**Hand-cranked slip roll for 1 m sheet**

**Who needs it and why**
- Sheet-metal, duct and repair workshops that curve flat sheet into cylinders, cones and hoops, a few pieces at a time.
- Many have no power at the bench, so the machine is turned by hand.

**What it must do**
- Roll mild steel sheet of the standard 1,000 mm width, up to 1.0 mm thick.
- Make cylinders down to 100 mm diameter, and shallow cones.
- Bend round wire of 4 to 7 mm into hoops.
- Let a closed cylinder come off without tools or heavy lifting.
- Need no more than 150 N at the hand for all rated work.

**Where it stands**
- At the free right-hand end of a workshop bench, held by four M10 bolts. The operator stands in front.
- Overall length at most 1,600 mm; mass at most 115 kg, the limit of the usual workshop lift.
- Indoors, with metal dust about. Expect short runs and an oil can once a week.

**Safety**
- Any gears, belts or chains are closed in, and the guard opens only with a tool.

**Business**
- 600 machines a year.
- Works cost about EUR 700.
- Our own lathes and grinders take work up to 1,000 mm long. Anything longer has to be bought out at a higher price.

## Design

## What 1 mm of steel asks for

Full-width sheet yields through at 250 N/mm² × 1,000 mm × (1 mm)² / 4 = 62.5 N m. With a lever of about 50 mm from nip to rear roll, that is 1.25 kN. I design the rear roll for 1.9 kN, because tight curves shorten the lever.

Pulling the sheet round a 50 mm radius takes 62.5 / 0.05 = 1.25 kN. With friction a little over 0.11 on each face, the nip must press with 5.6 kN. The top roll carries both forces, 6.8 kN, or 3.4 kN at each end.

## Choosing the layout

| Choice | Taken | Weighed against it | Why that loses |
|---|---|---|---|
| Rolls | Two geared front rolls pinch; a free rear roll bends | Two lower rolls, with one pressing between them | 54 mm rolls stand at least 54 mm apart, so 27 mm or more stays flat at both ends of the sheet |
| Roll diameter | 54 mm | 45 mm | Bows twice as much |
| | | 65 mm | Adds 24 kg and breaks the mass limit |
| Release | Top roll swings forward about its left end | Lifting it out | Heavy work for every cylinder; the roll weighs about 20 kg with its ends |
| Drive | Crankshaft, geared 18 : 23 | Crank on the bottom roll | 184 N instead of 144 N at the tightest setting |
| Nip adjuster | Front knob and 45° wedge | Screw from below | Its knob would sit low inside the frame |

The crank and the release are both at the right. A metre-long cylinder can then slide off past the bench end. The gears go to the left, beside the pivot.

## Rolls that bow, and rolls of 1,000 mm

Under an even 6.8 kN the top roll bows about 1.4 mm between bearings 1,085 mm apart. This is the main limit on full-width work.

The rolls are exactly 1,000 mm long, so our machines can turn and grind them. Their journals are pressed in separately. The loosest 22 mm fit, 0.014 mm tight, presses at about 56 MPa and carries about 185 N m at a friction of 0.1. The drive needs 66 N m.

The top roll gets 30 mm spigots. Its right bearing sits 51 mm out from the roll, which gives 173 N m and 65 MPa at the spigot. A 22 mm spigot would see 165 MPa, reversing every turn, at the edge of a press fit.

The bottom and rear rolls are one part, with wire grooves of 5, 6.5 and 8 mm at the right end.

## Setting nip and curve

Each front knob pushes a wedge under a guide block and lifts that end of the bottom roll 1.5 mm a turn. The nip opens from 0 to 5.5 mm. A 7 mm wire stands 3 mm out of its groove, so it fits.

The rear roll slides 46 mm in slots leaning 18°. At the bottom its top lies at 232 mm, just under the sheet's underside at 233 mm, so sheet passes flat. At the top it forces an outside radius of about 35 mm. The two ends are set separately, for cones.

## Getting the cylinder off

The right end runs in a sleeve whose 34 mm nose sits behind a 25 mm mouth. The nose can't pass the mouth; the 22 mm journal can. A lug on the nose locks it. Turn the sleeve 45°, draw it 33 mm, and the roll swings 15°, which brings its free end about 270 mm forward.

The left end turns in a pivot block that stands on its inner end only. A screw presses on its middle with about 5 kN (194 N × 520 mm / 21 mm) and holds the overhanging roll level.

## One gear train for a roll that moves

The 18-tooth pinion drives a 23-tooth wheel on the bottom roll. A second gear there drives the top roll through two idlers, so the rolls turn oppositely at equal speed. The pinion and the lower idler share an axis level with the bottom roll. Lowering that roll 3.5 mm therefore adds only 0.12 mm to the 51.25 mm centre distance.

One crank turn feeds 133 mm. At a 35 mm radius, bending alone takes 62.5 × 0.133 / 0.035 / 2π = 38 N m, or 105 N on the 360 mm crank. With bearing friction I estimate 52 N m, or 144 N. A 296 mm crank would need 175 N.

## Pieces, materials and processes

The cost aim favours repeated parts: one grooved roll used twice, one guide block four times, one 18-tooth gear three times. It also favours cast frames, since 600 pairs a year repay the patterns and thick plate would need far more milling.

| Pieces | Material | Process | What it asks of the shape |
|---|---|---|---|
| Frames | Grey iron | Sand cast, milled, bored | 2° draft, fillets, slots with round corners |
| Base | S235, 4 mm | Laser, four bends | One bend radius, holes clear of bends |
| Gear cover | DC01, 2 mm | Laser, folded | Relieved corners |
| Rolls | C45 | Turned, bored, ground | Centres in the socket mouths |
| Geared journals | 42CrMo4 | Turned, keyways milled, ground | Stepped diameters |
| Other journals | C45 | Turned, ground | The same |
| Guide blocks, sleeve | Cast iron | Turned, milled | Bore true to the outside |
| Pivot block | Cast iron | Milled, bored | Bore square to the pivot |
| Wedges | C45 | Sawn, milled, hardened | Plain round bar |
| Gears | 42CrMo4 | Turned, hobbed; keyed ones broached | Through bores |
| Idler shaft | 16MnCr5 | Turned, case hardened, ground | Plain race for needles |
| Crank tube | S355 | Bored | Stock 24 × 4 mm |
| Its two ends | C45 at the gears, 42CrMo4 at the crank | Turned; the gear end induction hardened under the lower idler's needles, which would dent soft C45; ground | Ground seat, knurled tip |
| Crank arm and hub | S355, S235 | Bent; turned, broached; welded | Weldable steel |
| Grip and spindle | Bakelite, S355 | Moulded; turned, riveted | Draft, running play |

Star knobs with M10 studs, sintered bushes, needle bearings, keys and fasteners are bought. Plain oiled bearings suit short, slow runs.

## Building it up

1. Press journals into rolls and ends into the crank tube; fit bushes and guide blocks.
2. With the base on trestles, bolt on the left frame and enter the bottom roll, rear roll and crankshaft.
3. Slide on the right frame. Tighten all four frame bolts once the crankshaft turns freely.
4. Enter the top roll, level it, swing it home and add the sleeve.
5. Add wedges, idler shaft, gears, cover, knobs and crank.

## Check against the brief

- **1,000 mm width:** met with nothing to spare; rolls 1,000 mm, of which 998 mm lies between the end chamfers, and frames 1,016 mm apart. The last 44 mm at the right crosses the wire grooves, which may mark the sheet; buyers must be asked whether that will do.
- **1.0 mm steel at full width:** not shown. The bowed rolls grip harder at the ends than in the middle, and the top roll's 1.4 mm bow exceeds the sheet's 1 mm. The rolls need a ground crown, which isn't in the model yet; its height must be worked out from the load along the nip, then tested.
- **100 mm cylinders:** the geometry reaches 70 mm before springback; to be tested at full width.
- **Cones:** ends set separately over 46 mm; to be tested.
- **Wire 4 to 7 mm:** grooves and nip fit; bending to be tested.
- **Release without tools or heavy lifting:** met; the roll stays on its pivot.
- **150 N at the hand:** not shown; 52 / 0.36 = 144 N at the tightest setting leaves only 4%, and its friction is a guess. Bearing and gear losses must be worked out and the pull measured. So must the hand force on the pinch knobs, which press 2.8 kN at each end. About 119 N is estimated for ordinary full-width work. Tight cylinders need several passes; more reduction would need larger gears and a larger guard.
- **M10 bench bolts:** met, four 11 mm holes. The crank dips 168 mm below the bench top, so the bench must end within 170 mm of the base.
- **Length:** met, 1,423 mm against 1,600 mm.
- **Mass:** about 100 kg by estimate, 54 kg of it rolls; to be weighed.
- **Dust and weekly oiling:** oil holes provided; wear to be tested.
- **Guard:** met, held by two socket screws.
- **1,000 mm shop limit:** met by every turned and ground piece.
- **EUR 700 at 600 a year:** not costed; quotes and shop times must be added up first. Repeated parts, cast frames and in-house rolls serve it.

Some weak spots stay open. The frames have no dowels, so alignment depends on the fitter until dowels or a setting gauge are added. The swung-out roll stresses the base round the frame bolts to an estimated 85 to 150 MPa, to be tested. Gear teeth can meet tip on tip as the roll swings home, and the roll then needs a slight turn. The wedges need grease: above a friction of 0.41 they won't slide back.

Release waits for the crown, the costing and the pull measured at the crank's grip on full-width 1 mm sheet.

design.py (build123d, millimetres) builds the pieces and their assembly, and ends with product, the parts list, where each made piece names the folder of its shop programs. Its other words: bodies: what moves as one, the first standing still; joins: how the copies of a body hold; joints: a tree, each at 0 in the pose drawn; after: joints that move first; holds_by: the pair that keeps a setting, or hand, or load; stops: copies that meet at the end of a range; couples: gears, screws, belts and cables; followers: pushed along until they touch; order: each copy with the way it comes from, and how far; show: about six seconds of the product at work; stands: false if it is held, hung or bolted down; mounted: what a wall, door or bench holds; edge: stands at a table's edge; yearly: how many are made in a year; spec: the ratings, loads, sizes and flows of such a product; turn: leaves its place by turning; tolerances: datums, sizes and fits that matter, by piece. Part 1 of 2:

FILE: design.py
"""Hand-cranked slip roll, 1000 x 1 mm. X runs along the rolls, the front is -Y, the gear end is -X."""
from math import acos, asin, atan2, cos, degrees, dist, pi, radians, sin, sqrt, tan

from build123d import *


# Base
BASE_W, BASE_H, BASE_FLANGES, BASE_T, BASE_R = 170, 36, 226, 4, 4
BENCH_HOLE, BENCH_X, BENCH_Y = 11, 480, 102.5  # for M10 bench bolts

# Rolls
ROLL_D, ROLL_L, ROLL_CHAMFER = 54, 1000, 1
ROLL_Y, TOP_Z, BOTTOM_Z = 33, 261, 205
GROOVES = [(459, 5), (469, 6.5), (481, 8)]  # wire grooves: place and width
END_GAP = 8  # from roll to frame
JOURNAL_D = 25
SPIGOT_D, TOP_SPIGOT_D, SPIGOT_L, SOCKET_L = 22, 30, 45, 48  # journals are pressed in, since the lathe takes 1000
SPIGOT_PRESS = 0.05  # s6 spigots in H7 sockets: the fit alone holds a journal and drives its roll
RUN, PRESS, FLOAT = 0.06, 0.04, 0.3  # running play, interference and end float
EDGE, LEAD = 0.5, 2  # chamfers of turned ends, and of the journals that the right frame is slid onto

# Frames
FRAME_T, FRAME_CHAMFER = 52, 1.5
LEFT, RIGHT = -1, 1
LEFT_KNEE_Z, LEFT_BROW_Y, LEFT_TOP = 270, -29, 314
RIGHT_KNEE_Z, JAW_Y, LIP_Y, RIGHT_TOP = 206, -48, -31, 322
CORNER_R, NOSE_R, CROWN_R, HEEL_R = 6, 20, 14, 26
POCKET_W, POCKET_Z, POCKET_H, POCKET_DEPTH, POCKET_R, POCKET_DRAFT = 142, 58, 84, 37, 5, 2
RIB_W, RIB_H, FLOOR_R = 12, 17, 2.5
RELIEF_W, RELIEF_LOW, RELIEF_HIGH = 84, 4, 11
BOLT_Y, BOLT_HOLE = 60, 13
SLOT_W, SLOT_PLAY, DROP = 38, 0.2, 3.5  # the slot's floor stops the bottom roll while it is still on its wedges
WELL_W, WELL_Z = 40, (183, 214)  # the recess round that slot in the right frame
REAR_Y, REAR_Z, REAR_LEAN = 92, 249, 18  # the rear roll at its highest, and its slot's lean
REAR_TRAVEL, REAR_SET = 46, 7  # down the slot
REAR_BACK, REAR_UNDER = 34, 96  # from there to the frame's back and underside
RECESS_Y, RECESS_SIDE, RECESS_FLOOR, RECESS_R = 66, 23, 77, 10
MOUTH_W, THROAT_W = 25, 38
ENTRY_Y, ENTRY_ANGLE = -46, 20  # the throat's floor starts as a ramp, which lifts a sagging top roll
SEAT_D, SEAT_L, SEAT_CHAMFER = 34, 21, 1  # the sleeve's seat behind the mouth

# Blocks and adjusters
GUIDE_H, GUIDE_L, GUIDE_RAMP, OIL_HOLE = 46, 45, 10, 3  # flat-sided bushes that slide in the slots and seat in their ends
GUIDE_FLANGE, FLANGE_T = 50, 7  # the end float lets a roll tilt by its whole travel, for cones
BLOCK_W, BLOCK_CORNER, WINDOW_R, SWING = 44, 11, 10.5, 15  # pivot block
FULCRUM_L, FULCRUM_H = 10, 0.5  # it stands on its inner end only, so that the pivot screw levels the swung-out roll
OIL_WAY_D, OIL_WAY_X, OIL_WAY_Y = 4, 12, 6  # down through frame and block, behind the pivot screw
PIVOT_M, PIVOT_L, DOG_D, DOG_L, DOG_IN = 10, 45, 7, 5, 4  # DIN 561 screw
WEDGE_D, WEDGE_Z, WEDGE_ANGLE, WEDGE_TIP = 8, 184, 45, 1  # greased; it lies flat on a like ramp of the block, which keeps it upright
WEDGE_SLOT = 1.5  # in its tail, to turn it upright with a screwdriver as it goes in
KNOB_D, KNOB_H, KNOB_HUB, KNOB_HUB_H, KNOB_LOBES, KNOB_ANCHOR = 38, 23, 18, 12, 7, 15
KNOB_M, KNOB_PITCH, PINCH_STUD, RADIUS_STUD, KNOB_OFF = 10, 1.5, 50, 100, 12

# Release sleeve
SLEEVE_D, SLEEVE_L, SLEEVE_CUP = 45, 70, 37
SLEEVE_BORE, SLEEVE_BEARING, SLEEVE_STROKE = 22, 45, 33  # it slides out of its seat to free the top roll
CATCH_W, CATCH_T, CATCH_R, CATCH_PLAY = 10, 5, 5, 0.5  # a bayonet lug passes the mouth and is turned down behind the seat
TIP_D, TIP_L, TAPER_L, TIP_GAP = 32, 7, 3, 1.5  # the nose's lead-in, and its distance from the journal's shoulder
SHOULDER_D, COLLAR_D, COLLAR_L = 37.5, 32, 14

# Gears and their fittings
MODULE, SMALL, LARGE, BACKLASH = 2.5, 18, 23, 0.2
GEAR_FACE, GEAR_HUB, GEAR_HUB_D, GEAR_BORE = 15, 8, 32, 18
KEY_W, KEY_L, KEY_SHAFT, KEY_HUB = 6, 20, 3.5, 2.8  # DIN 6885 A keyways
NEEDLE_OD, NEEDLE_L, NEEDLE_D, NEEDLES = 26, 20, 2, 26  # HK2020 bearing
END_M, END_L, END_TAP, END_DRILL, END_WASHER, END_WASHER_T = 6, 20, 19, 22, 30, 1.5
NECK_D, NECK_W, SET_M, SET_L, SET_SUNK = 17, 10, 8, 40, 30  # the idler shaft's groove and its set screw

# Cover
COVER_DEPTH, COVER_BOTTOM, COVER_LAP = 58, 156, 17
COVER_T, COVER_R, COVER_BACK = 2, 2, 80
COVER_RELIEF, COVER_SEAM = 1, 0.15  # the walls meet at their inner edges and are left unwelded
COVER_SCREW_X, COVER_SCREW_Z, COVER_HOLE = 9, (170, 255), 6.6

# Crank
SHAFT_D, BUSH_OD, BUSH_L = 20, 26, 25  # ISO 2795 sintered bushes: two by the gears, and only one at the crank so that the shaft can't bind
TUBE_D, TUBE_WALL, TUBE_L, PLUG_D, PLUG_L = 24, 4, 1000, 17, 35  # a tube with its ends pressed in, since the lathe takes 1000
PLUG_PRESS, KNURL_D, KNURL_L = 0.03, 16.08, 20  # each plug is centred by its ground seat and drives by a straight knurl on its tip
HUB_X, HUB_D, HUB_L = 685, 28, 22
SQUARE, SQUARE_PLAY, SQUARE_PILOT = 14, 0.2, 14.5  # the hub's drive
HUB_SCREW, HUB_M, HUB_SCREW_L = 9, 5, 6  # its set screw
ARM_W, ARM_T, ARM_R, ARM_KNEE, ARM_OFFSET, ARM_BEND, CRANK_R, CRANK_LEAN = 25, 8, 10, 40, 28, 40, 360, 41
GRIP_L, GRIP_ROOT, GRIP_D, GRIP_CONE, GRIP_FACETS, GRIP_DRAFT = 62, 13.5, 18, 38, 10, 0.6
SPINDLE_D, SPINDLE_HEAD, SPINDLE_HEAD_L = 10, 13, 6  # inside the grip
RIVET_D, RIVET_HEAD, RIVET_CENTRE = 8, 11, 3  # its tail is riveted flush into the arm

# Worked out
X_IN = ROLL_L / 2 + END_GAP
X_MID, X_OUT = X_IN + FRAME_T / 2, X_IN + FRAME_T
X_FLANGE = X_IN - (END_GAP - FLANGE_T) / 2
FRONT = -BASE_W / 2
GAP = TOP_Z - BOTTOM_Z - ROLL_D
SLOT_R = (SLOT_W + SLOT_PLAY) / 2
OVERRUN = GUIDE_H / 2 - SLOT_R  # a block's centre to that of its slot's round top, when they meet
WINDOW_W = BLOCK_W * cos(radians(SWING)) + FRAME_T * sin(radians(SWING))
WINDOW_H = BLOCK_W + SLOT_PLAY / 2
GEAR_L = GEAR_FACE + GEAR_HUB
X_GEAR = -X_OUT - FLOAT
MESH, IDLER_MESH = MODULE * (SMALL + LARGE) / 2, MODULE * LARGE
TOP, BOTTOM, CRANK = (ROLL_Y, TOP_Z), (ROLL_Y, BOTTOM_Z), (ROLL_Y - MESH, BOTTOM_Z)
SPAN = dist(CRANK, TOP)
IDLER_WAY = atan2(TOP_Z - BOTTOM_Z, MESH) + acos((SPAN**2 + IDLER_MESH**2 - MESH**2) / (2 * SPAN * IDLER_MESH))
IDLER = (CRANK[0] + IDLER_MESH * cos(IDLER_WAY), CRANK[1] + IDLER_MESH * sin(IDLER_WAY))
TUBE_END = FLOAT - X_IN + COLLAR_L + TUBE_L
TUBE_BORE = TUBE_D - 2 * TUBE_WALL
NOSE_L = SEAT_L + CATCH_PLAY + CATCH_T
LOCK = degrees(asin(THROAT_W / SLEEVE_D) - asin(CATCH_W / SLEEVE_D))  # from the mouth until the lug lies on the throat's floor
RAMP = radians(WEDGE_ANGLE)
RAMP_L = (WEDGE_D - WEDGE_TIP) / tan(RAMP)
WEDGE_Y = FRONT - KNOB_OFF + PINCH_STUD
WEDGE_L = ROLL_Y - SLOT_W / 2 + GUIDE_RAMP - WEDGE_Y + (BOTTOM_Z - GUIDE_H / 2 - (WEDGE_Z - WEDGE_D / 2 + WEDGE_TIP)) / tan(RAMP)
ARM_X = HUB_X + HUB_L + ARM_T / 2
GRIP_X = ARM_X + ARM_OFFSET + ARM_T / 2
GRIP = (CRANK[0] + CRANK_R * sin(radians(CRANK_LEAN)), CRANK[1] + CRANK_R * cos(radians(CRANK_LEAN)))
LEAN = radians(REAR_LEAN)
UP_SLOT = (0, -sin(LEAN), cos(LEAN))
ON_BASE = (Align.CENTER, Align.CENTER, Align.MIN)
HANGING = (Align.CENTER, Align.CENTER, Align.MAX)


def rear(down, back=0):
    """(y, z) of a point down the rear slot from the roll's highest place, and back from the slot's axis."""
    return REAR_Y + down * sin(LEAN) + back * cos(LEAN), REAR_Z - down * cos(LEAN) + back * sin(LEAN)


def round_corner(sketch, point, radius):
    fillet(sketch.vertices().sort_by_distance(point)[0], radius)


def stepped(*steps, edge=EDGE):
    """The half section (radius, z) of a shaft from z = 0 with steps of (diameter, length), its ends chamfered."""
    points, z = [], 0
    for d, length in steps:
        points += [(d / 2, z), (d / 2, z + length)]
        z += length
    first, last = steps[0][0] / 2, steps[-1][0] / 2
    return [(first - edge, 0), (first, edge), *points[1:-1], (last, z - edge), (last - edge, z)]


def turned(section):
    with BuildPart() as shaft:
        with BuildSketch(Plane.XZ):
            Polygon((0, section[0][1]), *section, (0, section[-1][1]), align=None)
        revolve(axis=Axis.Z)
    return shaft.part


def bore(at, way, d, depth):
    """A hole from a point along a direction, as a solid to cut with."""
    return Solid.make_cylinder(d / 2, depth, Plane(at, z_dir=way))


def chamfered_bore(d, start, end):
    """A bore along Z with both mouths broken, as a solid to cut with."""
    return turned([(d / 2 + EDGE, start), (d / 2, start + EDGE), (d / 2, end - EDGE), (d / 2 + EDGE, end)])


def make_base():
    top, side, foot = BASE_H - BASE_T / 2, BASE_W / 2 - BASE_T / 2, BASE_T / 2
    half = [(side, top), (side, foot), (BASE_FLANGES / 2, foot)]
    with BuildPart() as base:
        with BuildSketch(Plane.YZ):
            with BuildLine():
                FilletPolyline(*[(-y, z) for y, z in half[::-1]], *half, radius=BASE_R + BASE_T / 2)
            trace(line_width=BASE_T)
        extrude(amount=X_OUT, both=True)
        with GridLocations(2 * BENCH_X, 2 * BENCH_Y, 2, 2):
            Hole(BENCH_HOLE / 2)
        with GridLocations(2 * X_MID, 2 * BOLT_Y, 2, 2):
            Hole(BOLT_HOLE / 2)
    return base.part


def frame_outline(side, foot=BASE_H):
    """A frame seen along the rolls, in (y, z)."""
    top = LEFT_TOP if side == LEFT else RIGHT_TOP
    heel = rear(REAR_UNDER, REAR_BACK)
    crown = (heel[0] - (top - heel[1]) * tan(LEAN), top)
    hip = (-FRONT, heel[1] - (heel[0] + FRONT) * tan(LEAN))
    if side == LEFT:
        front = [((LEFT_BROW_Y, top), CROWN_R), ((FRONT, LEFT_KNEE_Z), CORNER_R)]
    else:
        jaw = TOP_Z - MOUTH_W / 2
        front = [((LIP_Y, top), NOSE_R), ((LIP_Y, jaw + CORNER_R), 0), ((JAW_Y + CORNER_R * 0.9, jaw + CORNER_R), 0), ((FRONT, RIGHT_KNEE_Z), CORNER_R)]
    corners = [((FRONT, foot), 0), ((-FRONT, foot), 0), (hip, CORNER_R), (heel, HEEL_R), (crown, CROWN_R), *front]
    with BuildSketch() as outline:
        Polygon(*[point for point, _ in corners], align=None)
        for point, radius in corners:
            if radius:
                round_corner(outline, point, radius)
    return outline.sketch


def guide_slots():
    """Round at the top, and flat in the floor."""
    with BuildSketch() as slots:
        for top, travel, lean in (((ROLL_Y, BOTTOM_Z + GAP + FLOAT + OVERRUN), DROP + GAP + FLOAT, 0), (rear(-OVERRUN), REAR_TRAVEL, REAR_LEAN)):
            with Locations(Location(top, lean)):
                Circle(SLOT_R)
                flanks = Rectangle(2 * SLOT_R, OVERRUN + travel + GUIDE_H / 2, align=(Align.CENTER, Align.MAX))
            for corner in flanks.vertices().sort_by_distance(top)[2:]:
                round_corner(slots, corner, WINDOW_R)
    return slots.sketch


def pivot_window():
    with BuildSketch() as window:
        with Locations((ROLL_Y, TOP_Z + (WINDOW_H - BLOCK_W) / 2)):
            RectangleRounded(WINDOW_W, WINDOW_H, WINDOW_R)
    return window.sketch


def mouth(width=MOUTH_W):
    """The top roll's way out of the right frame."""
    with BuildSketch() as way:
        SlotArc(Edge.make_line(TOP, (FRONT + CORNER_R, TOP_Z)), width)
    return way.sketch


def throat():
    """The wider way inside the mouth, on whose floor the journal's shoulder rides home."""
    with BuildSketch() as way:
        add(mouth(THROAT_W))
        with Locations(Location((ENTRY_Y, TOP_Z - THROAT_W / 2), ENTRY_ANGLE)), Locations((-THROAT_W / 2, MOUTH_W / 2)):
            SlotCenterToCenter(THROAT_W, MOUTH_W)
    return way.sketch


def frame_hollows(side):
    """What is cast into a frame's faces: the ribbed pocket and foot relief inside, and the right one's recesses outside."""
    inner, outer = Plane.YZ, Plane.YZ.offset(side * FRAME_T)
    low = rear(RECESS_FLOOR, RECESS_SIDE)
    corners = [(RECESS_Y, low[1] - (low[0] - RECESS_Y) * tan(LEAN)), low, (RECESS_Y, low[1] + (low[0] - RECESS_Y) / tan(LEAN))]
    with BuildPart() as hollows:
        with BuildSketch(inner), Locations((0, POCKET_Z + POCKET_H / 2)):
            RectangleRounded(POCKET_W, POCKET_H, POCKET_R)
        extrude(amount=side * POCKET_DEPTH, taper=POCKET_DRAFT)
        with BuildSketch(Plane.YZ.offset(side * POCKET_DEPTH)), Locations((0, POCKET_Z + POCKET_H / 2)):
            Rectangle(RIB_W, 2 * POCKET_H)
        extrude(amount=-side * RIB_H, taper=POCKET_DRAFT, mode=Mode.SUBTRACT)
        with BuildSketch(inner), Locations((0, BASE_H)):
            RectangleRounded(RELIEF_W, 2 * RELIEF_HIGH, CORNER_R)
        extrude(amount=side * POCKET_DEPTH, taper=POCKET_DRAFT)
        if side == RIGHT:  # the left frame's outer face is plain, and closes the gear cover
            with BuildSketch(outer) as recess:
                Polygon(*corners, align=None)
                for point, radius in zip(corners, (RECESS_R, CROWN_R, RECESS_SIDE)):
                    round_corner(recess, point, radius)
                SlotArc(Edge.make_line(*[(ROLL_Y, z) for z in WELL_Z]), WELL_W)
            extrude(amount=POCKET_DEPTH - FRAME_T, taper=POCKET_DRAFT)
        fillet(hollows.edges().filter_by(Plane.YZ).filter_by_position(Axis.X, side * POCKET_DEPTH - 1, side * POCKET_DEPTH + 1), FLOOR_R)
    return hollows.part


def foot_relief():
    with BuildSketch() as relief:
        with Locations((0, BASE_H + RELIEF_LOW - RELIEF_HIGH)):
            RectangleRounded(RELIEF_W - CORNER_R, 2 * RELIEF_HIGH, POCKET_R)
    return relief.sketch


def frame_holes(side):
    """The holes in a frame's edges: place, direction, drill, its depth, thread, its depth."""
    x, back = side * FRAME_T / 2, (0, 1, 0)
    foot, under = POCKET_Z - BASE_H + 8, REAR_UNDER - REAR_TRAVEL - OVERRUN - SLOT_R + 6
    holes = [((x, y, BASE_H), (0, 0, 1), 10.2, foot, 12, foot - 2) for y in (-BOLT_Y, BOLT_Y)]
    holes += [((x, FRONT, WEDGE_Z), back, KNOB_M - KNOB_PITCH, ROLL_Y - FRONT - 4, KNOB_M, PINCH_STUD - 4),
              ((x, *rear(REAR_UNDER)), UP_SLOT, KNOB_M - KNOB_PITCH, under + 2, KNOB_M, under)]
    if side == LEFT:
        roof = LEFT_TOP - TOP_Z - BLOCK_W / 2 + 4
        holes += [((x, ROLL_Y, LEFT_TOP), (0, 0, -1), 8.5, roof + 2, PIVOT_M, roof),
                  ((x - OIL_WAY_X, ROLL_Y + OIL_WAY_Y, LEFT_TOP), (0, 0, -1), OIL_WAY_D, roof, 0, 0),
                  ((x, FRONT, IDLER[1]), back, 8.5, SET_SUNK, 0, 0),
                  ((x, FRONT, IDLER[1]), back, 6.8, IDLER[0] - FRONT, SET_M, IDLER[0] - FRONT - 4)]
        holes += [((COVER_SCREW_X - FRAME_T, FRONT, z), back, 5, 20, 6, 16) for z in COVER_SCREW_Z]
    return holes


def make_frame(side):
    with BuildPart() as frame:
        with BuildSketch(Plane.YZ):
            add(frame_outline(side))
        extrude(amount=side * FRAME_T)
        chamfer(frame.faces().filter_by(Axis.X).edges(), FRAME_CHAMFER)
        add(frame_hollows(side), mode=Mode.SUBTRACT)
        with BuildSketch(Plane.YZ):
            add([guide_slots(), foot_relief(), pivot_window() if side == LEFT else mouth()])
            with Locations(CRANK):
                Circle(BUSH_OD / 2)
            with Locations(IDLER if side == LEFT else TOP):
                Circle((SHAFT_D if side == LEFT else SEAT_D) / 2)
        extrude(amount=side * FRAME_T, mode=Mode.SUBTRACT)
        if side == RIGHT:
            with BuildSketch(Plane.YZ):
                add(throat())
            extrude(amount=FRAME_T - SEAT_L, mode=Mode.SUBTRACT)
            with Locations(axial(FRAME_T, TOP, RIGHT)):
                CounterSinkHole(SEAT_D / 2, SEAT_D / 2 + SEAT_CHAMFER, SEAT_L, 90)
        for at, way, drill, depth, thread, thread_depth in frame_holes(side):
            add(bore(at, way, drill, depth), mode=Mode.SUBTRACT)
            if thread:
                add(bore(at, way, thread, thread_depth), mode=Mode.SUBTRACT)
    return frame.part


def make_left_frame():
    return make_frame(LEFT)


def make_right_frame():
    return make_frame(RIGHT)


def make_barrel(socket):
    """The sockets' mouths are the 60 degree centres on which it is turned and ground."""
    with BuildPart() as roll:
        Cylinder(ROLL_D / 2, ROLL_L)
        chamfer(roll.edges().filter_by(GeomType.CIRCLE), ROLL_CHAMFER)
        with Locations(*roll.faces().filter_by(Axis.Z)):
            CounterSinkHole(socket / 2, socket / 2 + EDGE, SOCKET_L, 60)
    return roll.part


def make_top_roll():
    return make_barrel(TOP_SPIGOT_D)


def make_grooved_roll():
    with BuildPart() as roll:
        add(make_barrel(SPIGOT_D))
        for z, width in GROOVES:
            with Locations((0, 0, z)):
                Torus(ROLL_D / 2, width / 2, mode=Mode.SUBTRACT)
    return roll.part


# Shafts, each from its pressed-in end: (diameter, length)
SPIGOT, TOP_SPIGOT = (SPIGOT_D + SPIGOT_PRESS, SPIGOT_L), (TOP_SPIGOT_D + SPIGOT_PRESS, SPIGOT_L)
PLUG = [(KNURL_D, KNURL_L), (PLUG_D + PLUG_PRESS, PLUG_L)]
SEAT = GEAR_BORE - 0.02  # a sliding fit in the gears
RACE = SHAFT_D - 0.01  # h6 under the needles
CRANK_JOURNAL = SHAFT_D - RUN / 2  # f7 in the bushes
NEEDLE_SEAT = NEEDLE_OD - 0.04  # the drawn cup is pressed in
GUIDED = END_GAP + FRAME_T + FLOAT
PLAIN_JOURNAL = [SPIGOT, (JOURNAL_D - RUN, END_GAP + GUIDE_L - 2)]
DRIVE_JOURNAL = [SPIGOT, (JOURNAL_D - RUN, GUIDED), (SEAT, 2 * GEAR_L - FLOAT)]
PIVOT_JOURNAL = [TOP_SPIGOT, (SHOULDER_D, END_GAP - FLOAT), (JOURNAL_D - RUN / 2, FRAME_T + 2 * FLOAT), (SEAT, GEAR_L - FLOAT)]
SLEEVE_JOURNAL = [TOP_SPIGOT, (SHOULDER_D, END_GAP + FRAME_T - NOSE_L - TIP_GAP), (SLEEVE_BORE - RUN, TIP_GAP + SLEEVE_BEARING + SLEEVE_STROKE)]
PINION_STUB = [*PLUG, (COLLAR_D, COLLAR_L), (CRANK_JOURNAL, FRAME_T + GEAR_L + 2 * FLOAT), (SEAT, GEAR_L - FLOAT)]
CRANK_STUB = [*PLUG, (SHAFT_D - RUN, HUB_X + HUB_L - 1 - TUBE_END)]
IDLER_SHAFT = [(RACE, (FRAME_T - NECK_W) / 2), (NECK_D, NECK_W), (RACE, (FRAME_T - NECK_W) / 2 + GEAR_L + FLOAT)]
CENTRE_D = 8  # centre holes, 60 degrees


def length(steps):
    return sum(step[1] for step in steps)


def key_places(steps):
    """The middle of each gear along a shaft's last step."""
    start = length(steps[:-1])
    return [start + (k + 0.5) * GEAR_L for k in range(round(steps[-1][1] / GEAR_L))]


def make_shaft(steps, keyed=False, tapped=True, edge=EDGE):
    with BuildPart() as shaft:
        add(turned(stepped(*steps, edge=edge)))
        add(centre_hole(length(steps), -1), mode=Mode.SUBTRACT)
        if tapped:
            add([bore((0, 0, length(steps)), (0, 0, -1), d, depth) for d, depth in ((END_M, END_TAP), (END_M - 1, END_DRILL))], mode=Mode.SUBTRACT)
        if keyed:
            with BuildSketch(Plane.YZ.offset(GEAR_BORE / 2 - KEY_SHAFT)), Locations(*[(0, z) for z in key_places(steps)]):
                SlotOverall(KEY_L, KEY_W, rotation=90)
            extrude(amount=KEY_SHAFT, mode=Mode.SUBTRACT)
    return shaft.part


def centre_hole(z, way, d=CENTRE_D):
    return Solid.make_cone(d / 2, 0, d / 2 * sqrt(3), Plane((0, 0, z), z_dir=(0, 0, way)))


def make_plain_journal():
    return make_shaft(PLAIN_JOURNAL, tapped=False, edge=LEAD)


def make_drive_journal():
    return make_shaft(DRIVE_JOURNAL, keyed=True)


def make_pivot_journal():
    return make_shaft(PIVOT_JOURNAL, keyed=True)


def make_sleeve_journal():
    return make_shaft(SLEEVE_JOURNAL)

def make_pinion_stub():
    return make_shaft(PINION_STUB, keyed=True)

def make_idler_shaft():
    with BuildPart() as shaft:
        add(make_shaft(IDLER_SHAFT))
        add(centre_hole(0, 1), mode=Mode.SUBTRACT)
    return shaft.part


def make_crank_stub():
    with BuildPart() as stub:
        add(make_shaft(CRANK_STUB, tapped=False))
        with BuildSketch(Plane.XY.offset(length(CRANK_STUB))):
            Circle(SHAFT_D)
            Rectangle(SQUARE - SQUARE_PLAY, SQUARE - SQUARE_PLAY, mode=Mode.SUBTRACT)
        extrude(amount=1 - HUB_L, mode=Mode.SUBTRACT)
    return stub.part


def make_crank_tube():
    with BuildPart() as tube:
        Cylinder(TUBE_D / 2, TUBE_L)
        with Locations(*tube.faces().filter_by(Axis.Z)):
            CounterSinkHole(PLUG_D / 2, PLUG_D / 2 + EDGE, PLUG_L + 3, 90)
        Hole(TUBE_BORE / 2)
    return tube.part


def guide_section():
    """A ramp at each lower corner lets one block fit both ends; the flanks reach down to take the wedge's push squarely."""
    with BuildSketch() as section:
        SlotOverall(GUIDE_H, SLOT_W, rotation=90)
        Rectangle(SLOT_W, GUIDE_H / 2, align=(Align.CENTER, Align.MAX))
        chamfer(section.vertices().sort_by_distance((0, 0))[-2:], GUIDE_RAMP)
    return section.sketch


def make_guide_block():
    with BuildPart() as block:
        with BuildSketch():
            add(guide_section())
        extrude(amount=GUIDE_L)
        Cylinder(GUIDE_FLANGE / 2, FLANGE_T, align=HANGING)
        add(chamfered_bore(JOURNAL_D, -FLANGE_T, GUIDE_L), mode=Mode.SUBTRACT)
        add(bore((0, 0, -FLANGE_T / 2), (0, 1, 0), OIL_HOLE, GUIDE_FLANGE), mode=Mode.SUBTRACT)
    return block.part


def make_pivot_block():
    with BuildPart() as block:
        Box(BLOCK_W, BLOCK_W, FRAME_T)
        chamfer(block.edges().filter_by(Axis.Z), BLOCK_CORNER)
        add(chamfered_bore(JOURNAL_D, -FRAME_T / 2, FRAME_T / 2), mode=Mode.SUBTRACT)
        with Locations((0, FULCRUM_H - BLOCK_W, -FULCRUM_L)):
            Box(BLOCK_W, BLOCK_W, FRAME_T, mode=Mode.SUBTRACT)
        add(bore((0, BLOCK_W / 2, 0), (0, -1, 0), DOG_D, DOG_IN), mode=Mode.SUBTRACT)  # the pivot screw's point bears on its floor
        add(bore((OIL_WAY_Y, 0, -OIL_WAY_X), (0, 1, 0), OIL_WAY_D, BLOCK_W), mode=Mode.SUBTRACT)
    return block.part


def make_wedge():
    with BuildPart() as wedge:
        Cylinder(WEDGE_D / 2, WEDGE_L, align=ON_BASE)
        with BuildSketch(Plane.XZ):
            Polygon((WEDGE_D / 2, WEDGE_L - RAMP_L), (WEDGE_D / 2, WEDGE_L), (WEDGE_TIP - WEDGE_D / 2, WEDGE_L), align=None)
        extrude(amount=WEDGE_D, both=True, mode=Mode.SUBTRACT)
        Box(WEDGE_SLOT, 2 * WEDGE_D, WEDGE_SLOT, align=ON_BASE, mode=Mode.SUBTRACT)
    return wedge.part


NOSE_D, SLEEVE_END = SEAT_D - RUN, NOSE_L + SLEEVE_L
SLEEVE = [(TIP_D / 2, 0), (TIP_D / 2, TIP_L), (NOSE_D / 2, TIP_L + TAPER_L), (NOSE_D / 2, NOSE_L),
          (SLEEVE_D / 2, NOSE_L), (SLEEVE_D / 2, SLEEVE_END - EDGE), (SLEEVE_D / 2 - EDGE, SLEEVE_END)]
SLEEVE_OIL = (TIP_L + TAPER_L + NOSE_L) / 2


def catch():
    """The sleeve's tip with its lug, on +X."""
    with BuildSketch() as tip:
        Circle(SLEEVE_D / 2)
        Rectangle(SLEEVE_D, CATCH_W, align=(Align.MIN, Align.CENTER), mode=Mode.INTERSECT)
        Circle(TIP_D / 2)
        for way in (1, -1):
            round_corner(tip, (TIP_D / 2, way * CATCH_W / 2), CATCH_R)
    return tip.sketch


def make_sleeve():
    with BuildPart() as sleeve:
        add(turned(SLEEVE))
        extrude(catch(), amount=CATCH_T, dir=(0, 0, 1))
        add(chamfered_bore(SLEEVE_BORE, 0, SLEEVE_END), mode=Mode.SUBTRACT)
        with Locations((0, 0, SLEEVE_END)):
            CounterSinkHole(SLEEVE_CUP / 2, SLEEVE_CUP / 2 + EDGE, SLEEVE_END - SLEEVE_BEARING, 90)
        add(bore((0, 0, SLEEVE_OIL), (-1, 0, 0), OIL_HOLE, SEAT_D), mode=Mode.SUBTRACT)  # oiled while it is drawn out
    return sleeve.part


def make_gear(teeth, bore_d, keyed=True):
    """A 20 degree involute spur gear on a hub, with a tooth on +X."""
    pitch = MODULE * teeth / 2
    base, tip, root = pitch * cos(radians(20)), pitch + MODULE, pitch - 1.25 * MODULE

    def involute(r):
        return tan(acos(min(base / r, 1))) - acos(min(base / r, 1))

    def flank(r, way, more=0):
        half = (pi * MODULE / 2 - BACKLASH) / (2 * pitch) + involute(pitch) - involute(r) + more / r
        return r * cos(half), way * r * sin(half)

    with BuildPart() as gear:
        with BuildSketch(Plane.XY.offset(GEAR_HUB)):
            with BuildSketch(mode=Mode.PRIVATE) as tooth:
                with BuildLine():
                    for way in (1, -1):
                        ThreePointArc(flank(root, way, 0.9), flank(root + 0.4, way, 0.2), flank(root + 1.2, way))
                        Spline(*[flank(root + 1.2 + (tip - root - 1.2) * k / 6, way) for k in range(7)])
                    Polyline(flank(root, 1, 0.9), (0, 0), flank(root, -1, 0.9))
                    ThreePointArc(flank(tip, 1), (tip, 0), flank(tip, -1))
                make_face()
            Circle(root)
            with PolarLocations(0, teeth):
                add(tooth.sketch)
        extrude(amount=GEAR_FACE)
        Cylinder(GEAR_HUB_D / 2, GEAR_HUB, align=ON_BASE)
        add(chamfered_bore(bore_d, 0, GEAR_L), mode=Mode.SUBTRACT)
        if keyed:
            Box(bore_d / 2 + KEY_HUB, KEY_W, GEAR_L, align=(Align.MIN, Align.CENTER, Align.MIN), mode=Mode.SUBTRACT)
    return gear.part


def make_small_gear():
    return make_gear(SMALL, GEAR_BORE)


def make_drive_wheel():
    return make_gear(LARGE, GEAR_BORE)


def make_idler_gear():
    return make_gear(LARGE, NEEDLE_SEAT, keyed=False)


def cover_walls():
    """The flat of the cover's end in (y, z), and for each edge its way out, the wall's inner edge and its length beyond the bend; the front one laps the frame."""
    front, bend = FRONT - COVER_T, COVER_R + COVER_T
    with BuildSketch() as end:
        Polygon((front, COVER_BOTTOM), (COVER_BACK, COVER_BOTTOM), (COVER_BACK, LEFT_TOP), (LEFT_BROW_Y, LEFT_TOP), (front, LEFT_KNEE_Z), align=None)
        offset(amount=-bend, kind=Kind.INTERSECTION)
    walls, inside = [], offset(end.sketch, COVER_R, kind=Kind.INTERSECTION, mode=Mode.PRIVATE).edges()
    for edge in end.edges():
        out = (edge % 0).cross(Vector(0, 0, 1))
        out *= 1 if out.dot(edge @ 0.5 - end.face().center()) > 0 else -1
        walls.append((edge, out, inside.sort_by_distance(edge @ 0.5)[0], COVER_DEPTH - bend + (COVER_LAP if out.X < -0.99 else -FLOAT)))
    return end.face(), walls


def make_cover():
    """Built with its end on z = 0, open toward +Z."""
    end, walls = cover_walls()
    bend = COVER_R + COVER_T
    with BuildPart() as cover:
        extrude(end, amount=COVER_T, dir=(0, 0, 1))
        for edge, out, inner, wall in walls:
            across = Plane(edge @ 0.5, x_dir=out, z_dir=out.cross(Vector(0, 0, 1)))
            with BuildSketch(across):
                with Locations((0, bend)):
                    Circle(bend)
                    Circle(COVER_R, mode=Mode.SUBTRACT)
                Rectangle(bend, bend, align=Align.MIN, mode=Mode.INTERSECT)
            extrude(amount=edge.length / 2 - COVER_RELIEF, both=True)
            with BuildSketch(Plane(inner @ 0.5, x_dir=out, z_dir=across.z_dir)), Locations((0, bend)):
                Rectangle(COVER_T, wall, align=Align.MIN)
            extrude(amount=inner.length / 2 - COVER_SEAM, both=True)
        add([bore((FRONT, z, COVER_DEPTH + COVER_SCREW_X), (-1, 0, 0), COVER_HOLE, COVER_T) for z in COVER_SCREW_Z], mode=Mode.SUBTRACT)
    return cover.part


ARM_RUN = ARM_OFFSET / tan(radians(ARM_BEND))


def make_crank_arm():
    """Along +X from the crank's axis, cranked toward +Z."""
    with BuildPart() as arm:
        with BuildSketch(Plane.XZ):
            with BuildLine():
                FilletPolyline((-ARM_W, 0), (ARM_KNEE, 0), (ARM_KNEE + ARM_RUN, ARM_OFFSET), (CRANK_R + ARM_W, ARM_OFFSET), radius=ARM_R + ARM_T / 2)
            trace(line_width=ARM_T)
        extrude(amount=ARM_W, both=True)
        with BuildSketch():
            SlotArc(Edge.make_line((0, 0), (CRANK_R, 0)), ARM_W)
        extrude(amount=2 * ARM_OFFSET, both=True, mode=Mode.INTERSECT)
        with Locations(facing((CRANK_R, 0, ARM_OFFSET - ARM_T / 2), (0, 0, -1))):
            CounterSinkHole(RIVET_D / 2, RIVET_HEAD / 2, ARM_T, 90)
    return arm.part


def make_crank_hub():
    with BuildPart() as hub:
        add(turned(stepped((HUB_D, HUB_L))))
        Hole(SQUARE_PILOT / 2)
        Box(SQUARE, SQUARE, HUB_L, align=ON_BASE, mode=Mode.SUBTRACT)
        add(bore((0, 0, HUB_SCREW), (0, -1, 0), HUB_M, HUB_D), mode=Mode.SUBTRACT)
    return hub.part


def grip_bore():
    recess, draft = GRIP_L - SPINDLE_HEAD_L, tan(radians(GRIP_DRAFT))
    shank, head = (SPINDLE_D + FLOAT) / 2, SPINDLE_HEAD / 2 + FLOAT
    return turned([(shank, 0), (shank + recess * draft, recess), (head, recess), (head + SPINDLE_HEAD_L * draft, GRIP_L)])


def make_grip():
    with BuildPart() as grip:
        Cone(GRIP_ROOT / 2, GRIP_D / 2, GRIP_CONE, align=ON_BASE)
        with BuildSketch(Plane.XY.offset(GRIP_CONE)):
            RegularPolygon(GRIP_D / 2 + 0.2, GRIP_FACETS)
            Circle(GRIP_D / 2, mode=Mode.INTERSECT)
        extrude(amount=GRIP_L - GRIP_CONE, taper=GRIP_DRAFT)
        add(grip_bore(), mode=Mode.SUBTRACT)
    return grip.part


SPINDLE = [(RIVET_D - RUN / 2, ARM_T), (SPINDLE_D, GRIP_L - SPINDLE_HEAD_L + 2 * FLOAT), (SPINDLE_HEAD, SPINDLE_HEAD_L - 1)]


def make_spindle():
    """As riveted."""
    tail = SPINDLE[0][0]
    with BuildPart() as spindle:
        add(turned([(RIVET_HEAD / 2, 0), (tail / 2, (RIVET_HEAD - tail) / 2), *stepped(*SPINDLE)[2:]]))
        add([centre_hole(0, 1, RIVET_CENTRE), centre_hole(length(SPINDLE), -1)], mode=Mode.SUBTRACT)
    return spindle.part


def make_ring(outside, inside, height):
    with BuildPart() as ring:
        Cylinder(outside / 2, height, align=ON_BASE)
        Hole(inside / 2)
    return ring.part


def make_hexagon(flats, height):
    with BuildPart() as head:
        with BuildSketch():
            RegularPolygon(flats / 2, 6, major_radius=False)
        extrude(amount=height)
        add(turned([(flats / 2, 0), (flats * 0.6, flats * 0.06), (flats * 0.6, height - flats * 0.06), (flats / 2, height)]), mode=Mode.INTERSECT)
    return head.part


def make_bolt(d, shank, flats, head, dog=False):
    with BuildPart() as bolt:
        add(make_hexagon(flats, head))
        Cylinder(d / 2, shank - dog * DOG_L, align=HANGING)
        if dog:
            Cylinder((DOG_D - RUN) / 2, shank, align=HANGING)
    return bolt.part


def make_nut(d, flats, height):
    with BuildPart() as nut:
        add(make_hexagon(flats, height))
        Hole(d / 2)
    return nut.part


def make_socket_screw(d, shank, key, head_d=0):
    with BuildPart() as screw:
        Cylinder(d / 2, shank, align=HANGING)
        if head_d:
            Cylinder(head_d / 2, d, align=ON_BASE)
        with BuildSketch(screw.faces().sort_by(Axis.Z)[-1]):
            RegularPolygon(key / 2, 6, major_radius=False)
        extrude(amount=-0.55 * d, mode=Mode.SUBTRACT)
    return screw.part


def make_key():
    with BuildPart() as key:
        with BuildSketch():
            SlotOverall(KEY_L, KEY_W)
        extrude(amount=KEY_W)
        chamfer(key.faces().filter_by(Axis.Z).edges(), 0.3)
    return key.part


def make_needle_cup():
    with BuildPart() as cup:
        Cylinder(NEEDLE_OD / 2, NEEDLE_L)
        Cylinder(SHAFT_D / 2 + NEEDLE_D, NEEDLE_L - 2, mode=Mode.SUBTRACT)
        Hole(SHAFT_D / 2 + 0.4)
    return cup.part


def make_needles():
    middle = (SHAFT_D + NEEDLE_D) / 2
    with BuildPart() as needles:
        Cylinder(middle + 0.5, NEEDLE_L - 2.2)
        Hole(middle - 0.4)
        with PolarLocations(middle, NEEDLES):
            Cylinder(NEEDLE_D / 2 - 0.01, NEEDLE_L - 3.4)
    return needles.part


def make_knob():
    with BuildPart() as knob:
        with BuildSketch(Plane.XY.offset(KNOB_HUB_H)) as star:
            Circle(KNOB_D / 2)
            with PolarLocations(KNOB_D * 0.58, KNOB_LOBES):
                Circle(KNOB_D * 0.15, mode=Mode.SUBTRACT)
            fillet(star.vertices(), KNOB_D * 0.1)
        extrude(amount=KNOB_H - KNOB_HUB_H)
        with Locations((0, 0, KNOB_H - KNOB_D * 1.5)):
            Sphere(KNOB_D * 1.5, mode=Mode.INTERSECT)
        fillet(knob.faces().sort_by(Axis.Z)[-1].edges(), 1.2)
        Cylinder(KNOB_HUB / 2, KNOB_HUB_H, align=ON_BASE)
        Cylinder(KNOB_M / 2, KNOB_ANCHOR, align=ON_BASE, mode=Mode.SUBTRACT)
    return knob.part


def make_stud(stud):
    return turned([(KNOB_M / 2 - 1.5, -stud), (KNOB_M / 2, 1.5 - stud), (KNOB_M / 2, KNOB_ANCHOR)])


def axial(x, centre, way, turn=0):
    """Places a round piece on an axis along the rolls: its Z along way, its X turned from +Y toward +Z."""
    return Plane((x, *centre), x_dir=(0, cos(radians(turn)), sin(radians(turn))), z_dir=(way, 0, 0)).location


def facing(at, way, x_dir=(1, 0, 0)):
    return Plane(at, x_dir=x_dir, z_dir=way).location


def meshed(centre, teeth, turn, other, other_teeth):
    """How far a gear at other is turned to mesh with one at centre."""
    way = degrees(atan2(other[1] - centre[1], other[0] - centre[0]))
    return way + 180 + (180 - (turn - way) * teeth) / other_teeth


ARM_TURN = 90 - CRANK_LEAN
BOTTOM_TURN = meshed(CRANK, SMALL, ARM_TURN, BOTTOM, LARGE)
LOW_TURN = meshed(BOTTOM, SMALL, BOTTOM_TURN, CRANK, LARGE)
HIGH_TURN = meshed(CRANK, LARGE, LOW_TURN, IDLER, LARGE)
TOP_TURN = meshed(IDLER, LARGE, HIGH_TURN, TOP, SMALL)

if __name__ == "__main__":
    SIDES, REAR = (LEFT, RIGHT), rear(REAR_SET)
    x_spigot, x_second = ROLL_L / 2 - SPIGOT_L, X_GEAR - GEAR_L
    keyed = [axial(X_GEAR, TOP, LEFT, TOP_TURN), axial(X_GEAR, BOTTOM, LEFT, BOTTOM_TURN),
             axial(x_second, CRANK, LEFT, ARM_TURN), axial(x_second, BOTTOM, LEFT, BOTTOM_TURN)]
    idlers = [axial(X_GEAR + FLOAT / 2, CRANK, LEFT, LOW_TURN), axial(X_GEAR + FLOAT / 2, IDLER, LEFT, HIGH_TURN)]
    ends = [axial(x_second, TOP, LEFT), axial(x_second - GEAR_L, BOTTOM, LEFT), axial(x_second - GEAR_L, CRANK, LEFT),
            axial(x_second, IDLER, LEFT), axial(x_spigot + length(SLEEVE_JOURNAL), TOP, RIGHT)]
    feet = [facing((side * X_MID, y, BASE_H - BASE_T), (0, 0, -1)) for side in SIDES for y in (-BOLT_Y, BOLT_Y)]
    laps = [facing((COVER_SCREW_X - X_OUT, FRONT - COVER_T, z), (0, -1, 0)) for z in COVER_SCREW_Z]
    pinch_knobs = [facing((side * X_MID, FRONT - KNOB_OFF, WEDGE_Z), (0, -1, 0)) for side in SIDES]
    radius_knobs = [facing((side * X_MID, *rear(REAR_SET + GUIDE_H / 2 + RADIUS_STUD)), -Vector(UP_SLOT)) for side in SIDES]
    hub, tube = axial(HUB_X, CRANK, RIGHT, ARM_TURN), axial(TUBE_END - TUBE_L / 2, CRANK, RIGHT, ARM_TURN)
    grooved, journal, guide, wedge, small, idler = make_grooved_roll(), make_plain_journal(), make_guide_block(), make_wedge(), make_small_gear(), make_idler_gear()
    knob, key, cup, needles, lock_washer = make_knob(), make_key(), make_needle_cup(), make_needles(), make_ring(11.8, 6.1, 1.6)
    assembly = Compound(children=[
        make_base(),  # Base-1
        Pos(-X_IN, 0, 0) * make_left_frame(),  # Left frame-1
        Pos(X_IN, 0, 0) * make_right_frame(),  # Right frame-1
        *[at * make_ring(24, 13, 2.5) for at in feet],  # Frame washer
        *[at * Pos(0, 0, 2.5) * make_ring(21.1, 12.2, 2.5) for at in feet],  # Frame lock washer
        *[at * Pos(0, 0, 5) * make_bolt(12, 35, 18, 7.5) for at in feet],  # Frame bolt
        axial(0, TOP, RIGHT) * make_top_roll(),  # Top roll-1
        *[axial(0, centre, RIGHT) * grooved for centre in (BOTTOM, REAR)],  # Grooved roll
        axial(-x_spigot, TOP, LEFT, TOP_TURN) * make_pivot_journal(),  # Pivot journal-1
        axial(x_spigot, TOP, RIGHT) * make_sleeve_journal(),  # Sleeve journal-1
        axial(-x_spigot, BOTTOM, LEFT, BOTTOM_TURN) * make_drive_journal(),  # Drive journal-1
        *[axial(side * x_spigot, centre, side) * journal for centre, side in ((BOTTOM, RIGHT), (REAR, LEFT), (REAR, RIGHT))],  # Plain journal
        *[axial(side * X_FLANGE, centre, side, lean + 90 - 90 * side) * guide for centre, lean in ((BOTTOM, 0), (REAR, REAR_LEAN)) for side in SIDES],  # Guide block
        axial(-X_MID, TOP, RIGHT) * make_pivot_block(),  # Pivot block-1
        Pos(-X_MID, ROLL_Y, TOP_Z + BLOCK_W / 2 - DOG_IN + PIVOT_L) * make_bolt(PIVOT_M, PIVOT_L, 13, 7, dog=True),  # Pivot screw-1
        Pos(-X_MID, ROLL_Y, LEFT_TOP) * make_nut(PIVOT_M, 16, 8.4),  # Pivot nut-1
        axial(X_OUT - NOSE_L, TOP, RIGHT, 180 + LOCK) * make_sleeve(),  # Sleeve-1
        *[facing((side * X_MID, WEDGE_Y, WEDGE_Z), (0, 1, 0), (0, 0, 1)) * wedge for side in SIDES],  # Wedge
        *[at * knob for at in pinch_knobs],  # Pinch knob
        *[at * make_stud(PINCH_STUD) for at in pinch_knobs],  # Pinch stud
        *[at * knob for at in radius_knobs],  # Radius knob
        *[at * make_stud(RADIUS_STUD) for at in radius_knobs],  # Radius stud
        *[axial(side * x, CRANK, side) * make_ring(BUSH_OD + PRESS, SHAFT_D, BUSH_L) for side, x in ((LEFT, X_OUT - BUSH_L), (LEFT, X_IN), (RIGHT, X_OUT - BUSH_L))],  # Crank bush
        tube * make_crank_tube(),  # Crank tube-1
        axial(TUBE_END - TUBE_L + length(PLUG), CRANK, LEFT, ARM_TURN) * make_pinion_stub(),  # Pinion stub-1
        axial(TUBE_END - length(PLUG), CRANK, RIGHT, ARM_TURN) * make_crank_stub(),  # Crank stub-1
        hub * make_crank_hub(),  # Crank hub-1
        hub * facing((0, -(SQUARE - SQUARE_PLAY) / 2 - HUB_SCREW_L, HUB_SCREW), (0, -1, 0)) * make_socket_screw(HUB_M, HUB_SCREW_L, 2.5),  # Hub set screw-1
        axial(ARM_X, CRANK, RIGHT, ARM_TURN) * make_crank_arm(),  # Crank arm-1
        axial(GRIP_X - ARM_T, GRIP, RIGHT) * make_spindle(),  # Spindle-1
        axial(GRIP_X + FLOAT, GRIP, RIGHT) * make_grip(),  # Grip-1
        axial(-X_IN, IDLER, LEFT) * make_idler_shaft(),  # Idler shaft-1

        facing((-X_MID, IDLER[0] - NECK_D / 2 - SET_L, IDLER[1]), (0, -1, 0)) * make_socket_screw(SET_M, SET_L, 4),  # Idler set screw-1

        *[at * small for at in keyed[:3]],  # Small gear
        keyed[3] * make_drive_wheel(),  # Drive wheel-1
        *[at * facing((GEAR_BORE / 2 - KEY_SHAFT, 0, GEAR_L / 2), (1, 0, 0), (0, 0, 1)) * key for at in keyed],  # Key
        *[at * idler for at in idlers],  # Idler gear
        *[at * Pos(0, 0, GEAR_L / 2) * cup for at in idlers],  # Needle cup
        *[at * Pos(0, 0, GEAR_L / 2) * needles for at in idlers],  # Needles
        *[at * make_ring(END_WASHER, 6.4, END_WASHER_T) for at in ends],  # End washer
        *[at * lock_washer for at in [end * Pos(0, 0, END_WASHER_T) for end in ends] + laps],  # Lock washer
        *[at * Pos(0, 0, END_WASHER_T + 1.6) * make_bolt(END_M, END_L, 10, 4) for at in ends],  # End bolt
        axial(-X_OUT - COVER_DEPTH, (0, 0), RIGHT) * make_cover(),  # Cover-1
        *[at * Pos(0, 0, 1.6) * make_socket_screw(6, 16, 5, 10) for at in laps],  # Cover screw
    ])

BLUE, BLACK, STEEL = "#1493d6 paint", "black paint", "bright steel"
TOUGH = "alloy steel 42CrMo4"  # bar bought quenched and tempered
ALONG = [1, 0, 0]
TURNS = 360 / KNOB_PITCH  # degrees of a knob for each mm
WEDGE_RANGE = [-DROP / tan(RAMP), GAP / tan(RAMP)]
RADIUS_RANGE = [REAR_SET - REAR_TRAVEL, REAR_SET]
PINCH_OUT, RADIUS_OUT = FRONT - WEDGE_Y - 1, REAR_SET + GUIDE_H / 2 - REAR_UNDER - 1  # where a stud has left its thread


def made(name, material, finish, **more):
    return {name: {"folder": name.lower().replace(" ", "_"), "material": material, "finish": finish, **more}}


def thread(male, d, pitch, start, end):
    return [{"male": male, "d": d, "pitch": pitch, "from": start, "to": end}]


def star_knob(name, stud):
    unit = f"seven-lobe star knob {KNOB_D}, M{KNOB_M}x{stud} stud"
    return {f"{name} knob": {"bought": unit, "material": "pa6, glass-filled", "finish": "black plastic", "grams": 15},
            f"{name} stud": {"bought": unit, "material": "steel 5.8", "finish": "blackened steel", "grams": round(0.55 * (stud + KNOB_ANCHOR)),
                             "threads": thread(True, KNOB_M, KNOB_PITCH, [0, 0, 0], [0, 0, -stud])}}


def end_set(n):
    return [f"End washer-{n}", f"Lock washer-{n}", f"End bolt-{n}"]


def spin(name, on, centre, x=0):
    return {"name": name, "type": "hinge", "on": on, "moves": name, "at": [x, *centre], "axis": ALONG}


def slide(name, on, at, axis, travel):
    return {"name": name, "type": "slide", "on": on, "moves": name, "at": at, "axis": axis, "range": travel}


def lift(name, centre, up, travel):
    """A roll on two adjusters: the left one slides it, and the right one tilts it about the left block's outer end."""
    end = X_FLANGE + GUIDE_L
    tilt = [degrees(mm / (2 * end)) for mm in (travel[0], travel[1] - travel[0])]
    return {**slide(name, "frame", [-end, *centre], up, {"slide": travel, "turn": tilt}), "type": "turn-slide", "about": [0, -up[2], up[1]]}


def knobs(kind, at, axis, travel):
    return [{"name": f"{end} {kind} knob", "type": "screw", "on": "frame", "moves": f"{end} {kind} knob", "at": [side * X_MID, *at], "axis": axis,
             "pitch": KNOB_PITCH, "range": [mm * TURNS for mm in travel], "comes_out": True} for _, side, end in ENDS]


def put(way, travel, *copies):
    return {"put": list(copies), "from": list(way), "travel": travel}


def one_by_one(way, travel, *copies):
    return [put(way, travel, copy) for copy in copies]


def radial(turn):
    return 0, cos(radians(turn)), sin(radians(turn))


def group(name, first, *steps):
    return {"group": name, "steps": [{"put": [first]}, *steps]}


FROM_LEFT, FROM_RIGHT, FROM_FRONT, FROM_ABOVE, FROM_BELOW = (-1, 0, 0), (1, 0, 0), (0, -1, 0), (0, 0, 1), (0, 0, -1)
ENDS = ((1, LEFT, "left"), (2, RIGHT, "right"))
NEEDLE_BEARING = "drawn cup needle bearing HK2020, 20 x 26 x 20"

product = {
    "name": "Slip roll 1000 x 1",
    "yearly": 600,
    "pieces": {
        **made("Base", "mild steel S235", BLUE),
        **made("Left frame", "cast iron", BLUE, threads=thread(False, PIVOT_M, 1.5, [-FRAME_T / 2, ROLL_Y, LEFT_TOP], [-FRAME_T / 2, ROLL_Y, TOP_Z + BLOCK_W / 2])),
        **made("Right frame", "cast iron", BLUE),
        **made("Top roll", "steel C45", STEEL),
        **made("Grooved roll", "steel C45", STEEL),
        **made("Pivot journal", TOUGH, STEEL),
        **made("Sleeve journal", "steel C45", STEEL),
        **made("Drive journal", TOUGH, STEEL),
        **made("Plain journal", "steel C45", STEEL),
        **made("Guide block", "cast iron", BLUE),
        **made("Pivot block", "cast iron", "blackened steel"),
        **made("Sleeve", "cast iron", BLUE),
        **made("Wedge", "steel C45", "blackened steel"),
        **made("Crank tube", "structural steel S355", BLUE),
        **made("Pinion stub", "steel C45", "blackened steel"),  # induction hardened under the lower idler's needles
        **made("Crank stub", TOUGH, "blackened steel"),
        **made("Crank hub", "mild steel S235", BLACK),
        **made("Crank arm", "structural steel S355", BLACK),
        **made("Spindle", "structural steel S355", "zinc steel", set=True),
        **made("Grip", "bakelite", "black plastic"),
        **made("Idler shaft", "case-hardening steel 16MnCr5", STEEL),
        **made("Small gear", TOUGH, STEEL),
        **made("Drive wheel", TOUGH, STEEL),
        **made("Idler gear", TOUGH, STEEL),
        **made("Cover", "steel DC01", BLUE),
        **star_knob("Pinch", PINCH_STUD),
        **star_knob("Radius", RADIUS_STUD),
        "Frame bolt": {"bought": "ISO4017 M12x35", "finish": "blackened steel"},
        "Frame washer": {"bought": "ISO7089 M12"},
        "Frame lock washer": {"bought": "spring lock washer M12, DIN 127 B, 12.2 x 21.1 x 2.5", "material": "zinc steel", "finish": "zinc steel", "grams": 4},
        "Pivot screw": {"bought": f"hexagon set screw with dog point DIN 561 M{PIVOT_M}x{PIVOT_L}", "material": "steel 8.8", "finish": "blackened steel", "grams": 35,
                        "threads": thread(True, PIVOT_M, 1.5, [0, 0, 0], [0, 0, DOG_L - PIVOT_L])},
        "Pivot nut": {"bought": f"ISO4032 M{PIVOT_M}"},
        "Crank bush": {"bought": "sintered bronze bush 20 x 26 x 25", "material": "sintered bronze SINT-A50, oil-soaked", "finish": "bronze", "grams": 36},
        "Hub set screw": {"bought": f"ISO4026 M{HUB_M}x{HUB_SCREW_L}", "finish": "blackened steel"},
        "Idler set screw": {"bought": f"ISO4026 M{SET_M}x{SET_L}"},
        "Key": {"bought": "parallel key DIN6885 A 6 x 6 x 20, steel C45", "material": "steel C45", "finish": STEEL, "grams": 5.3},
        "Needle cup": {"bought": NEEDLE_BEARING, "material": "case-hardened sheet steel", "finish": STEEL, "grams": 13},
        "Needles": {"bought": NEEDLE_BEARING, "material": "bearing steel 100Cr6 needles in a steel cage", "finish": STEEL, "grams": 11},
        "End washer": {"bought": "large or penny washer M6, 30 x 1.5, zinc steel", "material": "mild steel", "finish": "zinc steel", "grams": 8},
        "Lock washer": {"bought": "spring lock washer M6, DIN 127 B, 6.1 x 11.8 x 1.6", "material": "zinc steel", "finish": "zinc steel", "grams": 0.8},
        "End bolt": {"bought": f"ISO4017 M{END_M}x{END_L}"},
        "Cover screw": {"bought": "ISO4762 M6x16", "finish": "blackened steel"},
    },
    "bodies": {
        "frame": ["Base-1"],
        "crank": ["Crank tube-1", "Pinion stub-1", "Crank stub-1", "Crank hub-1", "Hub set screw-1", "Crank arm-1", "Spindle-1",
                  "Small gear-3", "Key-3", "Needles-1", *end_set(3)],  # each cage of needles is listed with its shaft, though it rolls between shaft and cup
        "grip": ["Grip-1"],
        "pinch": ["Guide block-1", "Guide block-2"],  # a roll's journals keep its two blocks in line, so they rise and tilt with it
        "bottom roll": ["Grooved roll-1", "Drive journal-1", "Plain journal-1", "Small gear-2", "Drive wheel-1", "Key-2", "Key-4", *end_set(2)],
        "radius": ["Guide block-3", "Guide block-4"],
        "rear roll": ["Grooved roll-2", "Plain journal-2", "Plain journal-3"],
        "swing": ["Pivot block-1"],
        "top roll": ["Top roll-1", "Pivot journal-1", "Sleeve journal-1", "Small gear-1", "Key-1", *end_set(1), *end_set(5)],
        "sleeve": ["Sleeve-1"],
        "lower idler": ["Idler gear-1", "Needle cup-1"],
        "upper idler": ["Idler gear-2", "Needle cup-2"],
        **{f"{end} wedge": [f"Wedge-{n}"] for n, _, end in ENDS},
        **{f"{end} {kind.lower()} knob": [f"{kind} knob-{n}", f"{kind} stud-{n}"] for n, _, end in ENDS for kind in ("Pinch", "Radius")},
    },
    "joins": [
        *[[journal, roll, "press"] for roll, pair in (("Top roll-1", ("Pivot journal-1", "Sleeve journal-1")), ("Grooved roll-1", ("Drive journal-1", "Plain journal-1")),
                                                      ("Grooved roll-2", ("Plain journal-2", "Plain journal-3")), ("Crank tube-1", ("Pinion stub-1", "Crank stub-1"))) for journal in pair],
        ["Crank bush-1", "Left frame-1", "press"], ["Crank bush-2", "Left frame-1", "press"], ["Crank bush-3", "Right frame-1", "press"],
        ["Needle cup-1", "Idler gear-1", "press"], ["Needle cup-2", "Idler gear-2", "press"],
        ["Crank hub-1", "Crank arm-1", "weld"],  # a MIG fillet all round, whose bead is not drawn
        ["Spindle-1", "Crank arm-1", "stake"],
        # The two set screws go in with thread locker, which is not listed
    ],
    "joints": [
        spin("crank", "frame", CRANK),
        spin("grip", "crank", GRIP, GRIP_X),
        spin("lower idler", "frame", CRANK, X_GEAR - GEAR_L / 2),
        spin("upper idler", "frame", IDLER, X_GEAR - GEAR_L / 2),
        lift("pinch", BOTTOM, (0, 0, 1), [-DROP, GAP]),
        spin("bottom roll", "pinch", BOTTOM),
        lift("radius", rear(REAR_SET), UP_SLOT, RADIUS_RANGE),
        spin("rear roll", "radius", rear(REAR_SET)),
        {"name": "swing", "type": "hinge", "on": "frame", "moves": "swing", "at": [-X_MID, *TOP], "axis": [0, 0, -1], "range": [0, SWING],
         "after": {"sleeve.turn": -LOCK, "sleeve.slide": SLEEVE_STROKE}},  # its gear leaves the idler, and a slight turn of the roll lets it back in
        spin("top roll", "swing", TOP, -X_MID),
        # The oiled journal turns in the sleeve, whose larger seat holds it still; feeding a sheet drags the lug against its stop
        {**slide("sleeve", "swing", [X_OUT, *TOP], ALONG, {"slide": [0, SLEEVE_STROKE], "turn": [-LOCK, 0]}), "type": "turn-slide",
         "after": {"sleeve.turn": -LOCK}, "holds_by": ["Sleeve-1", "Right frame-1"]},
        *[slide(f"{end} wedge", "frame", [side * X_MID, 0, WEDGE_Z], (0, 1, 0), WEDGE_RANGE) for _, side, end in ENDS],
        *knobs("pinch", (FRONT, WEDGE_Z), (0, 1, 0), [PINCH_OUT, WEDGE_RANGE[1]]),
        *knobs("radius", rear(REAR_UNDER), UP_SLOT, [RADIUS_OUT, REAR_SET]),
    ],
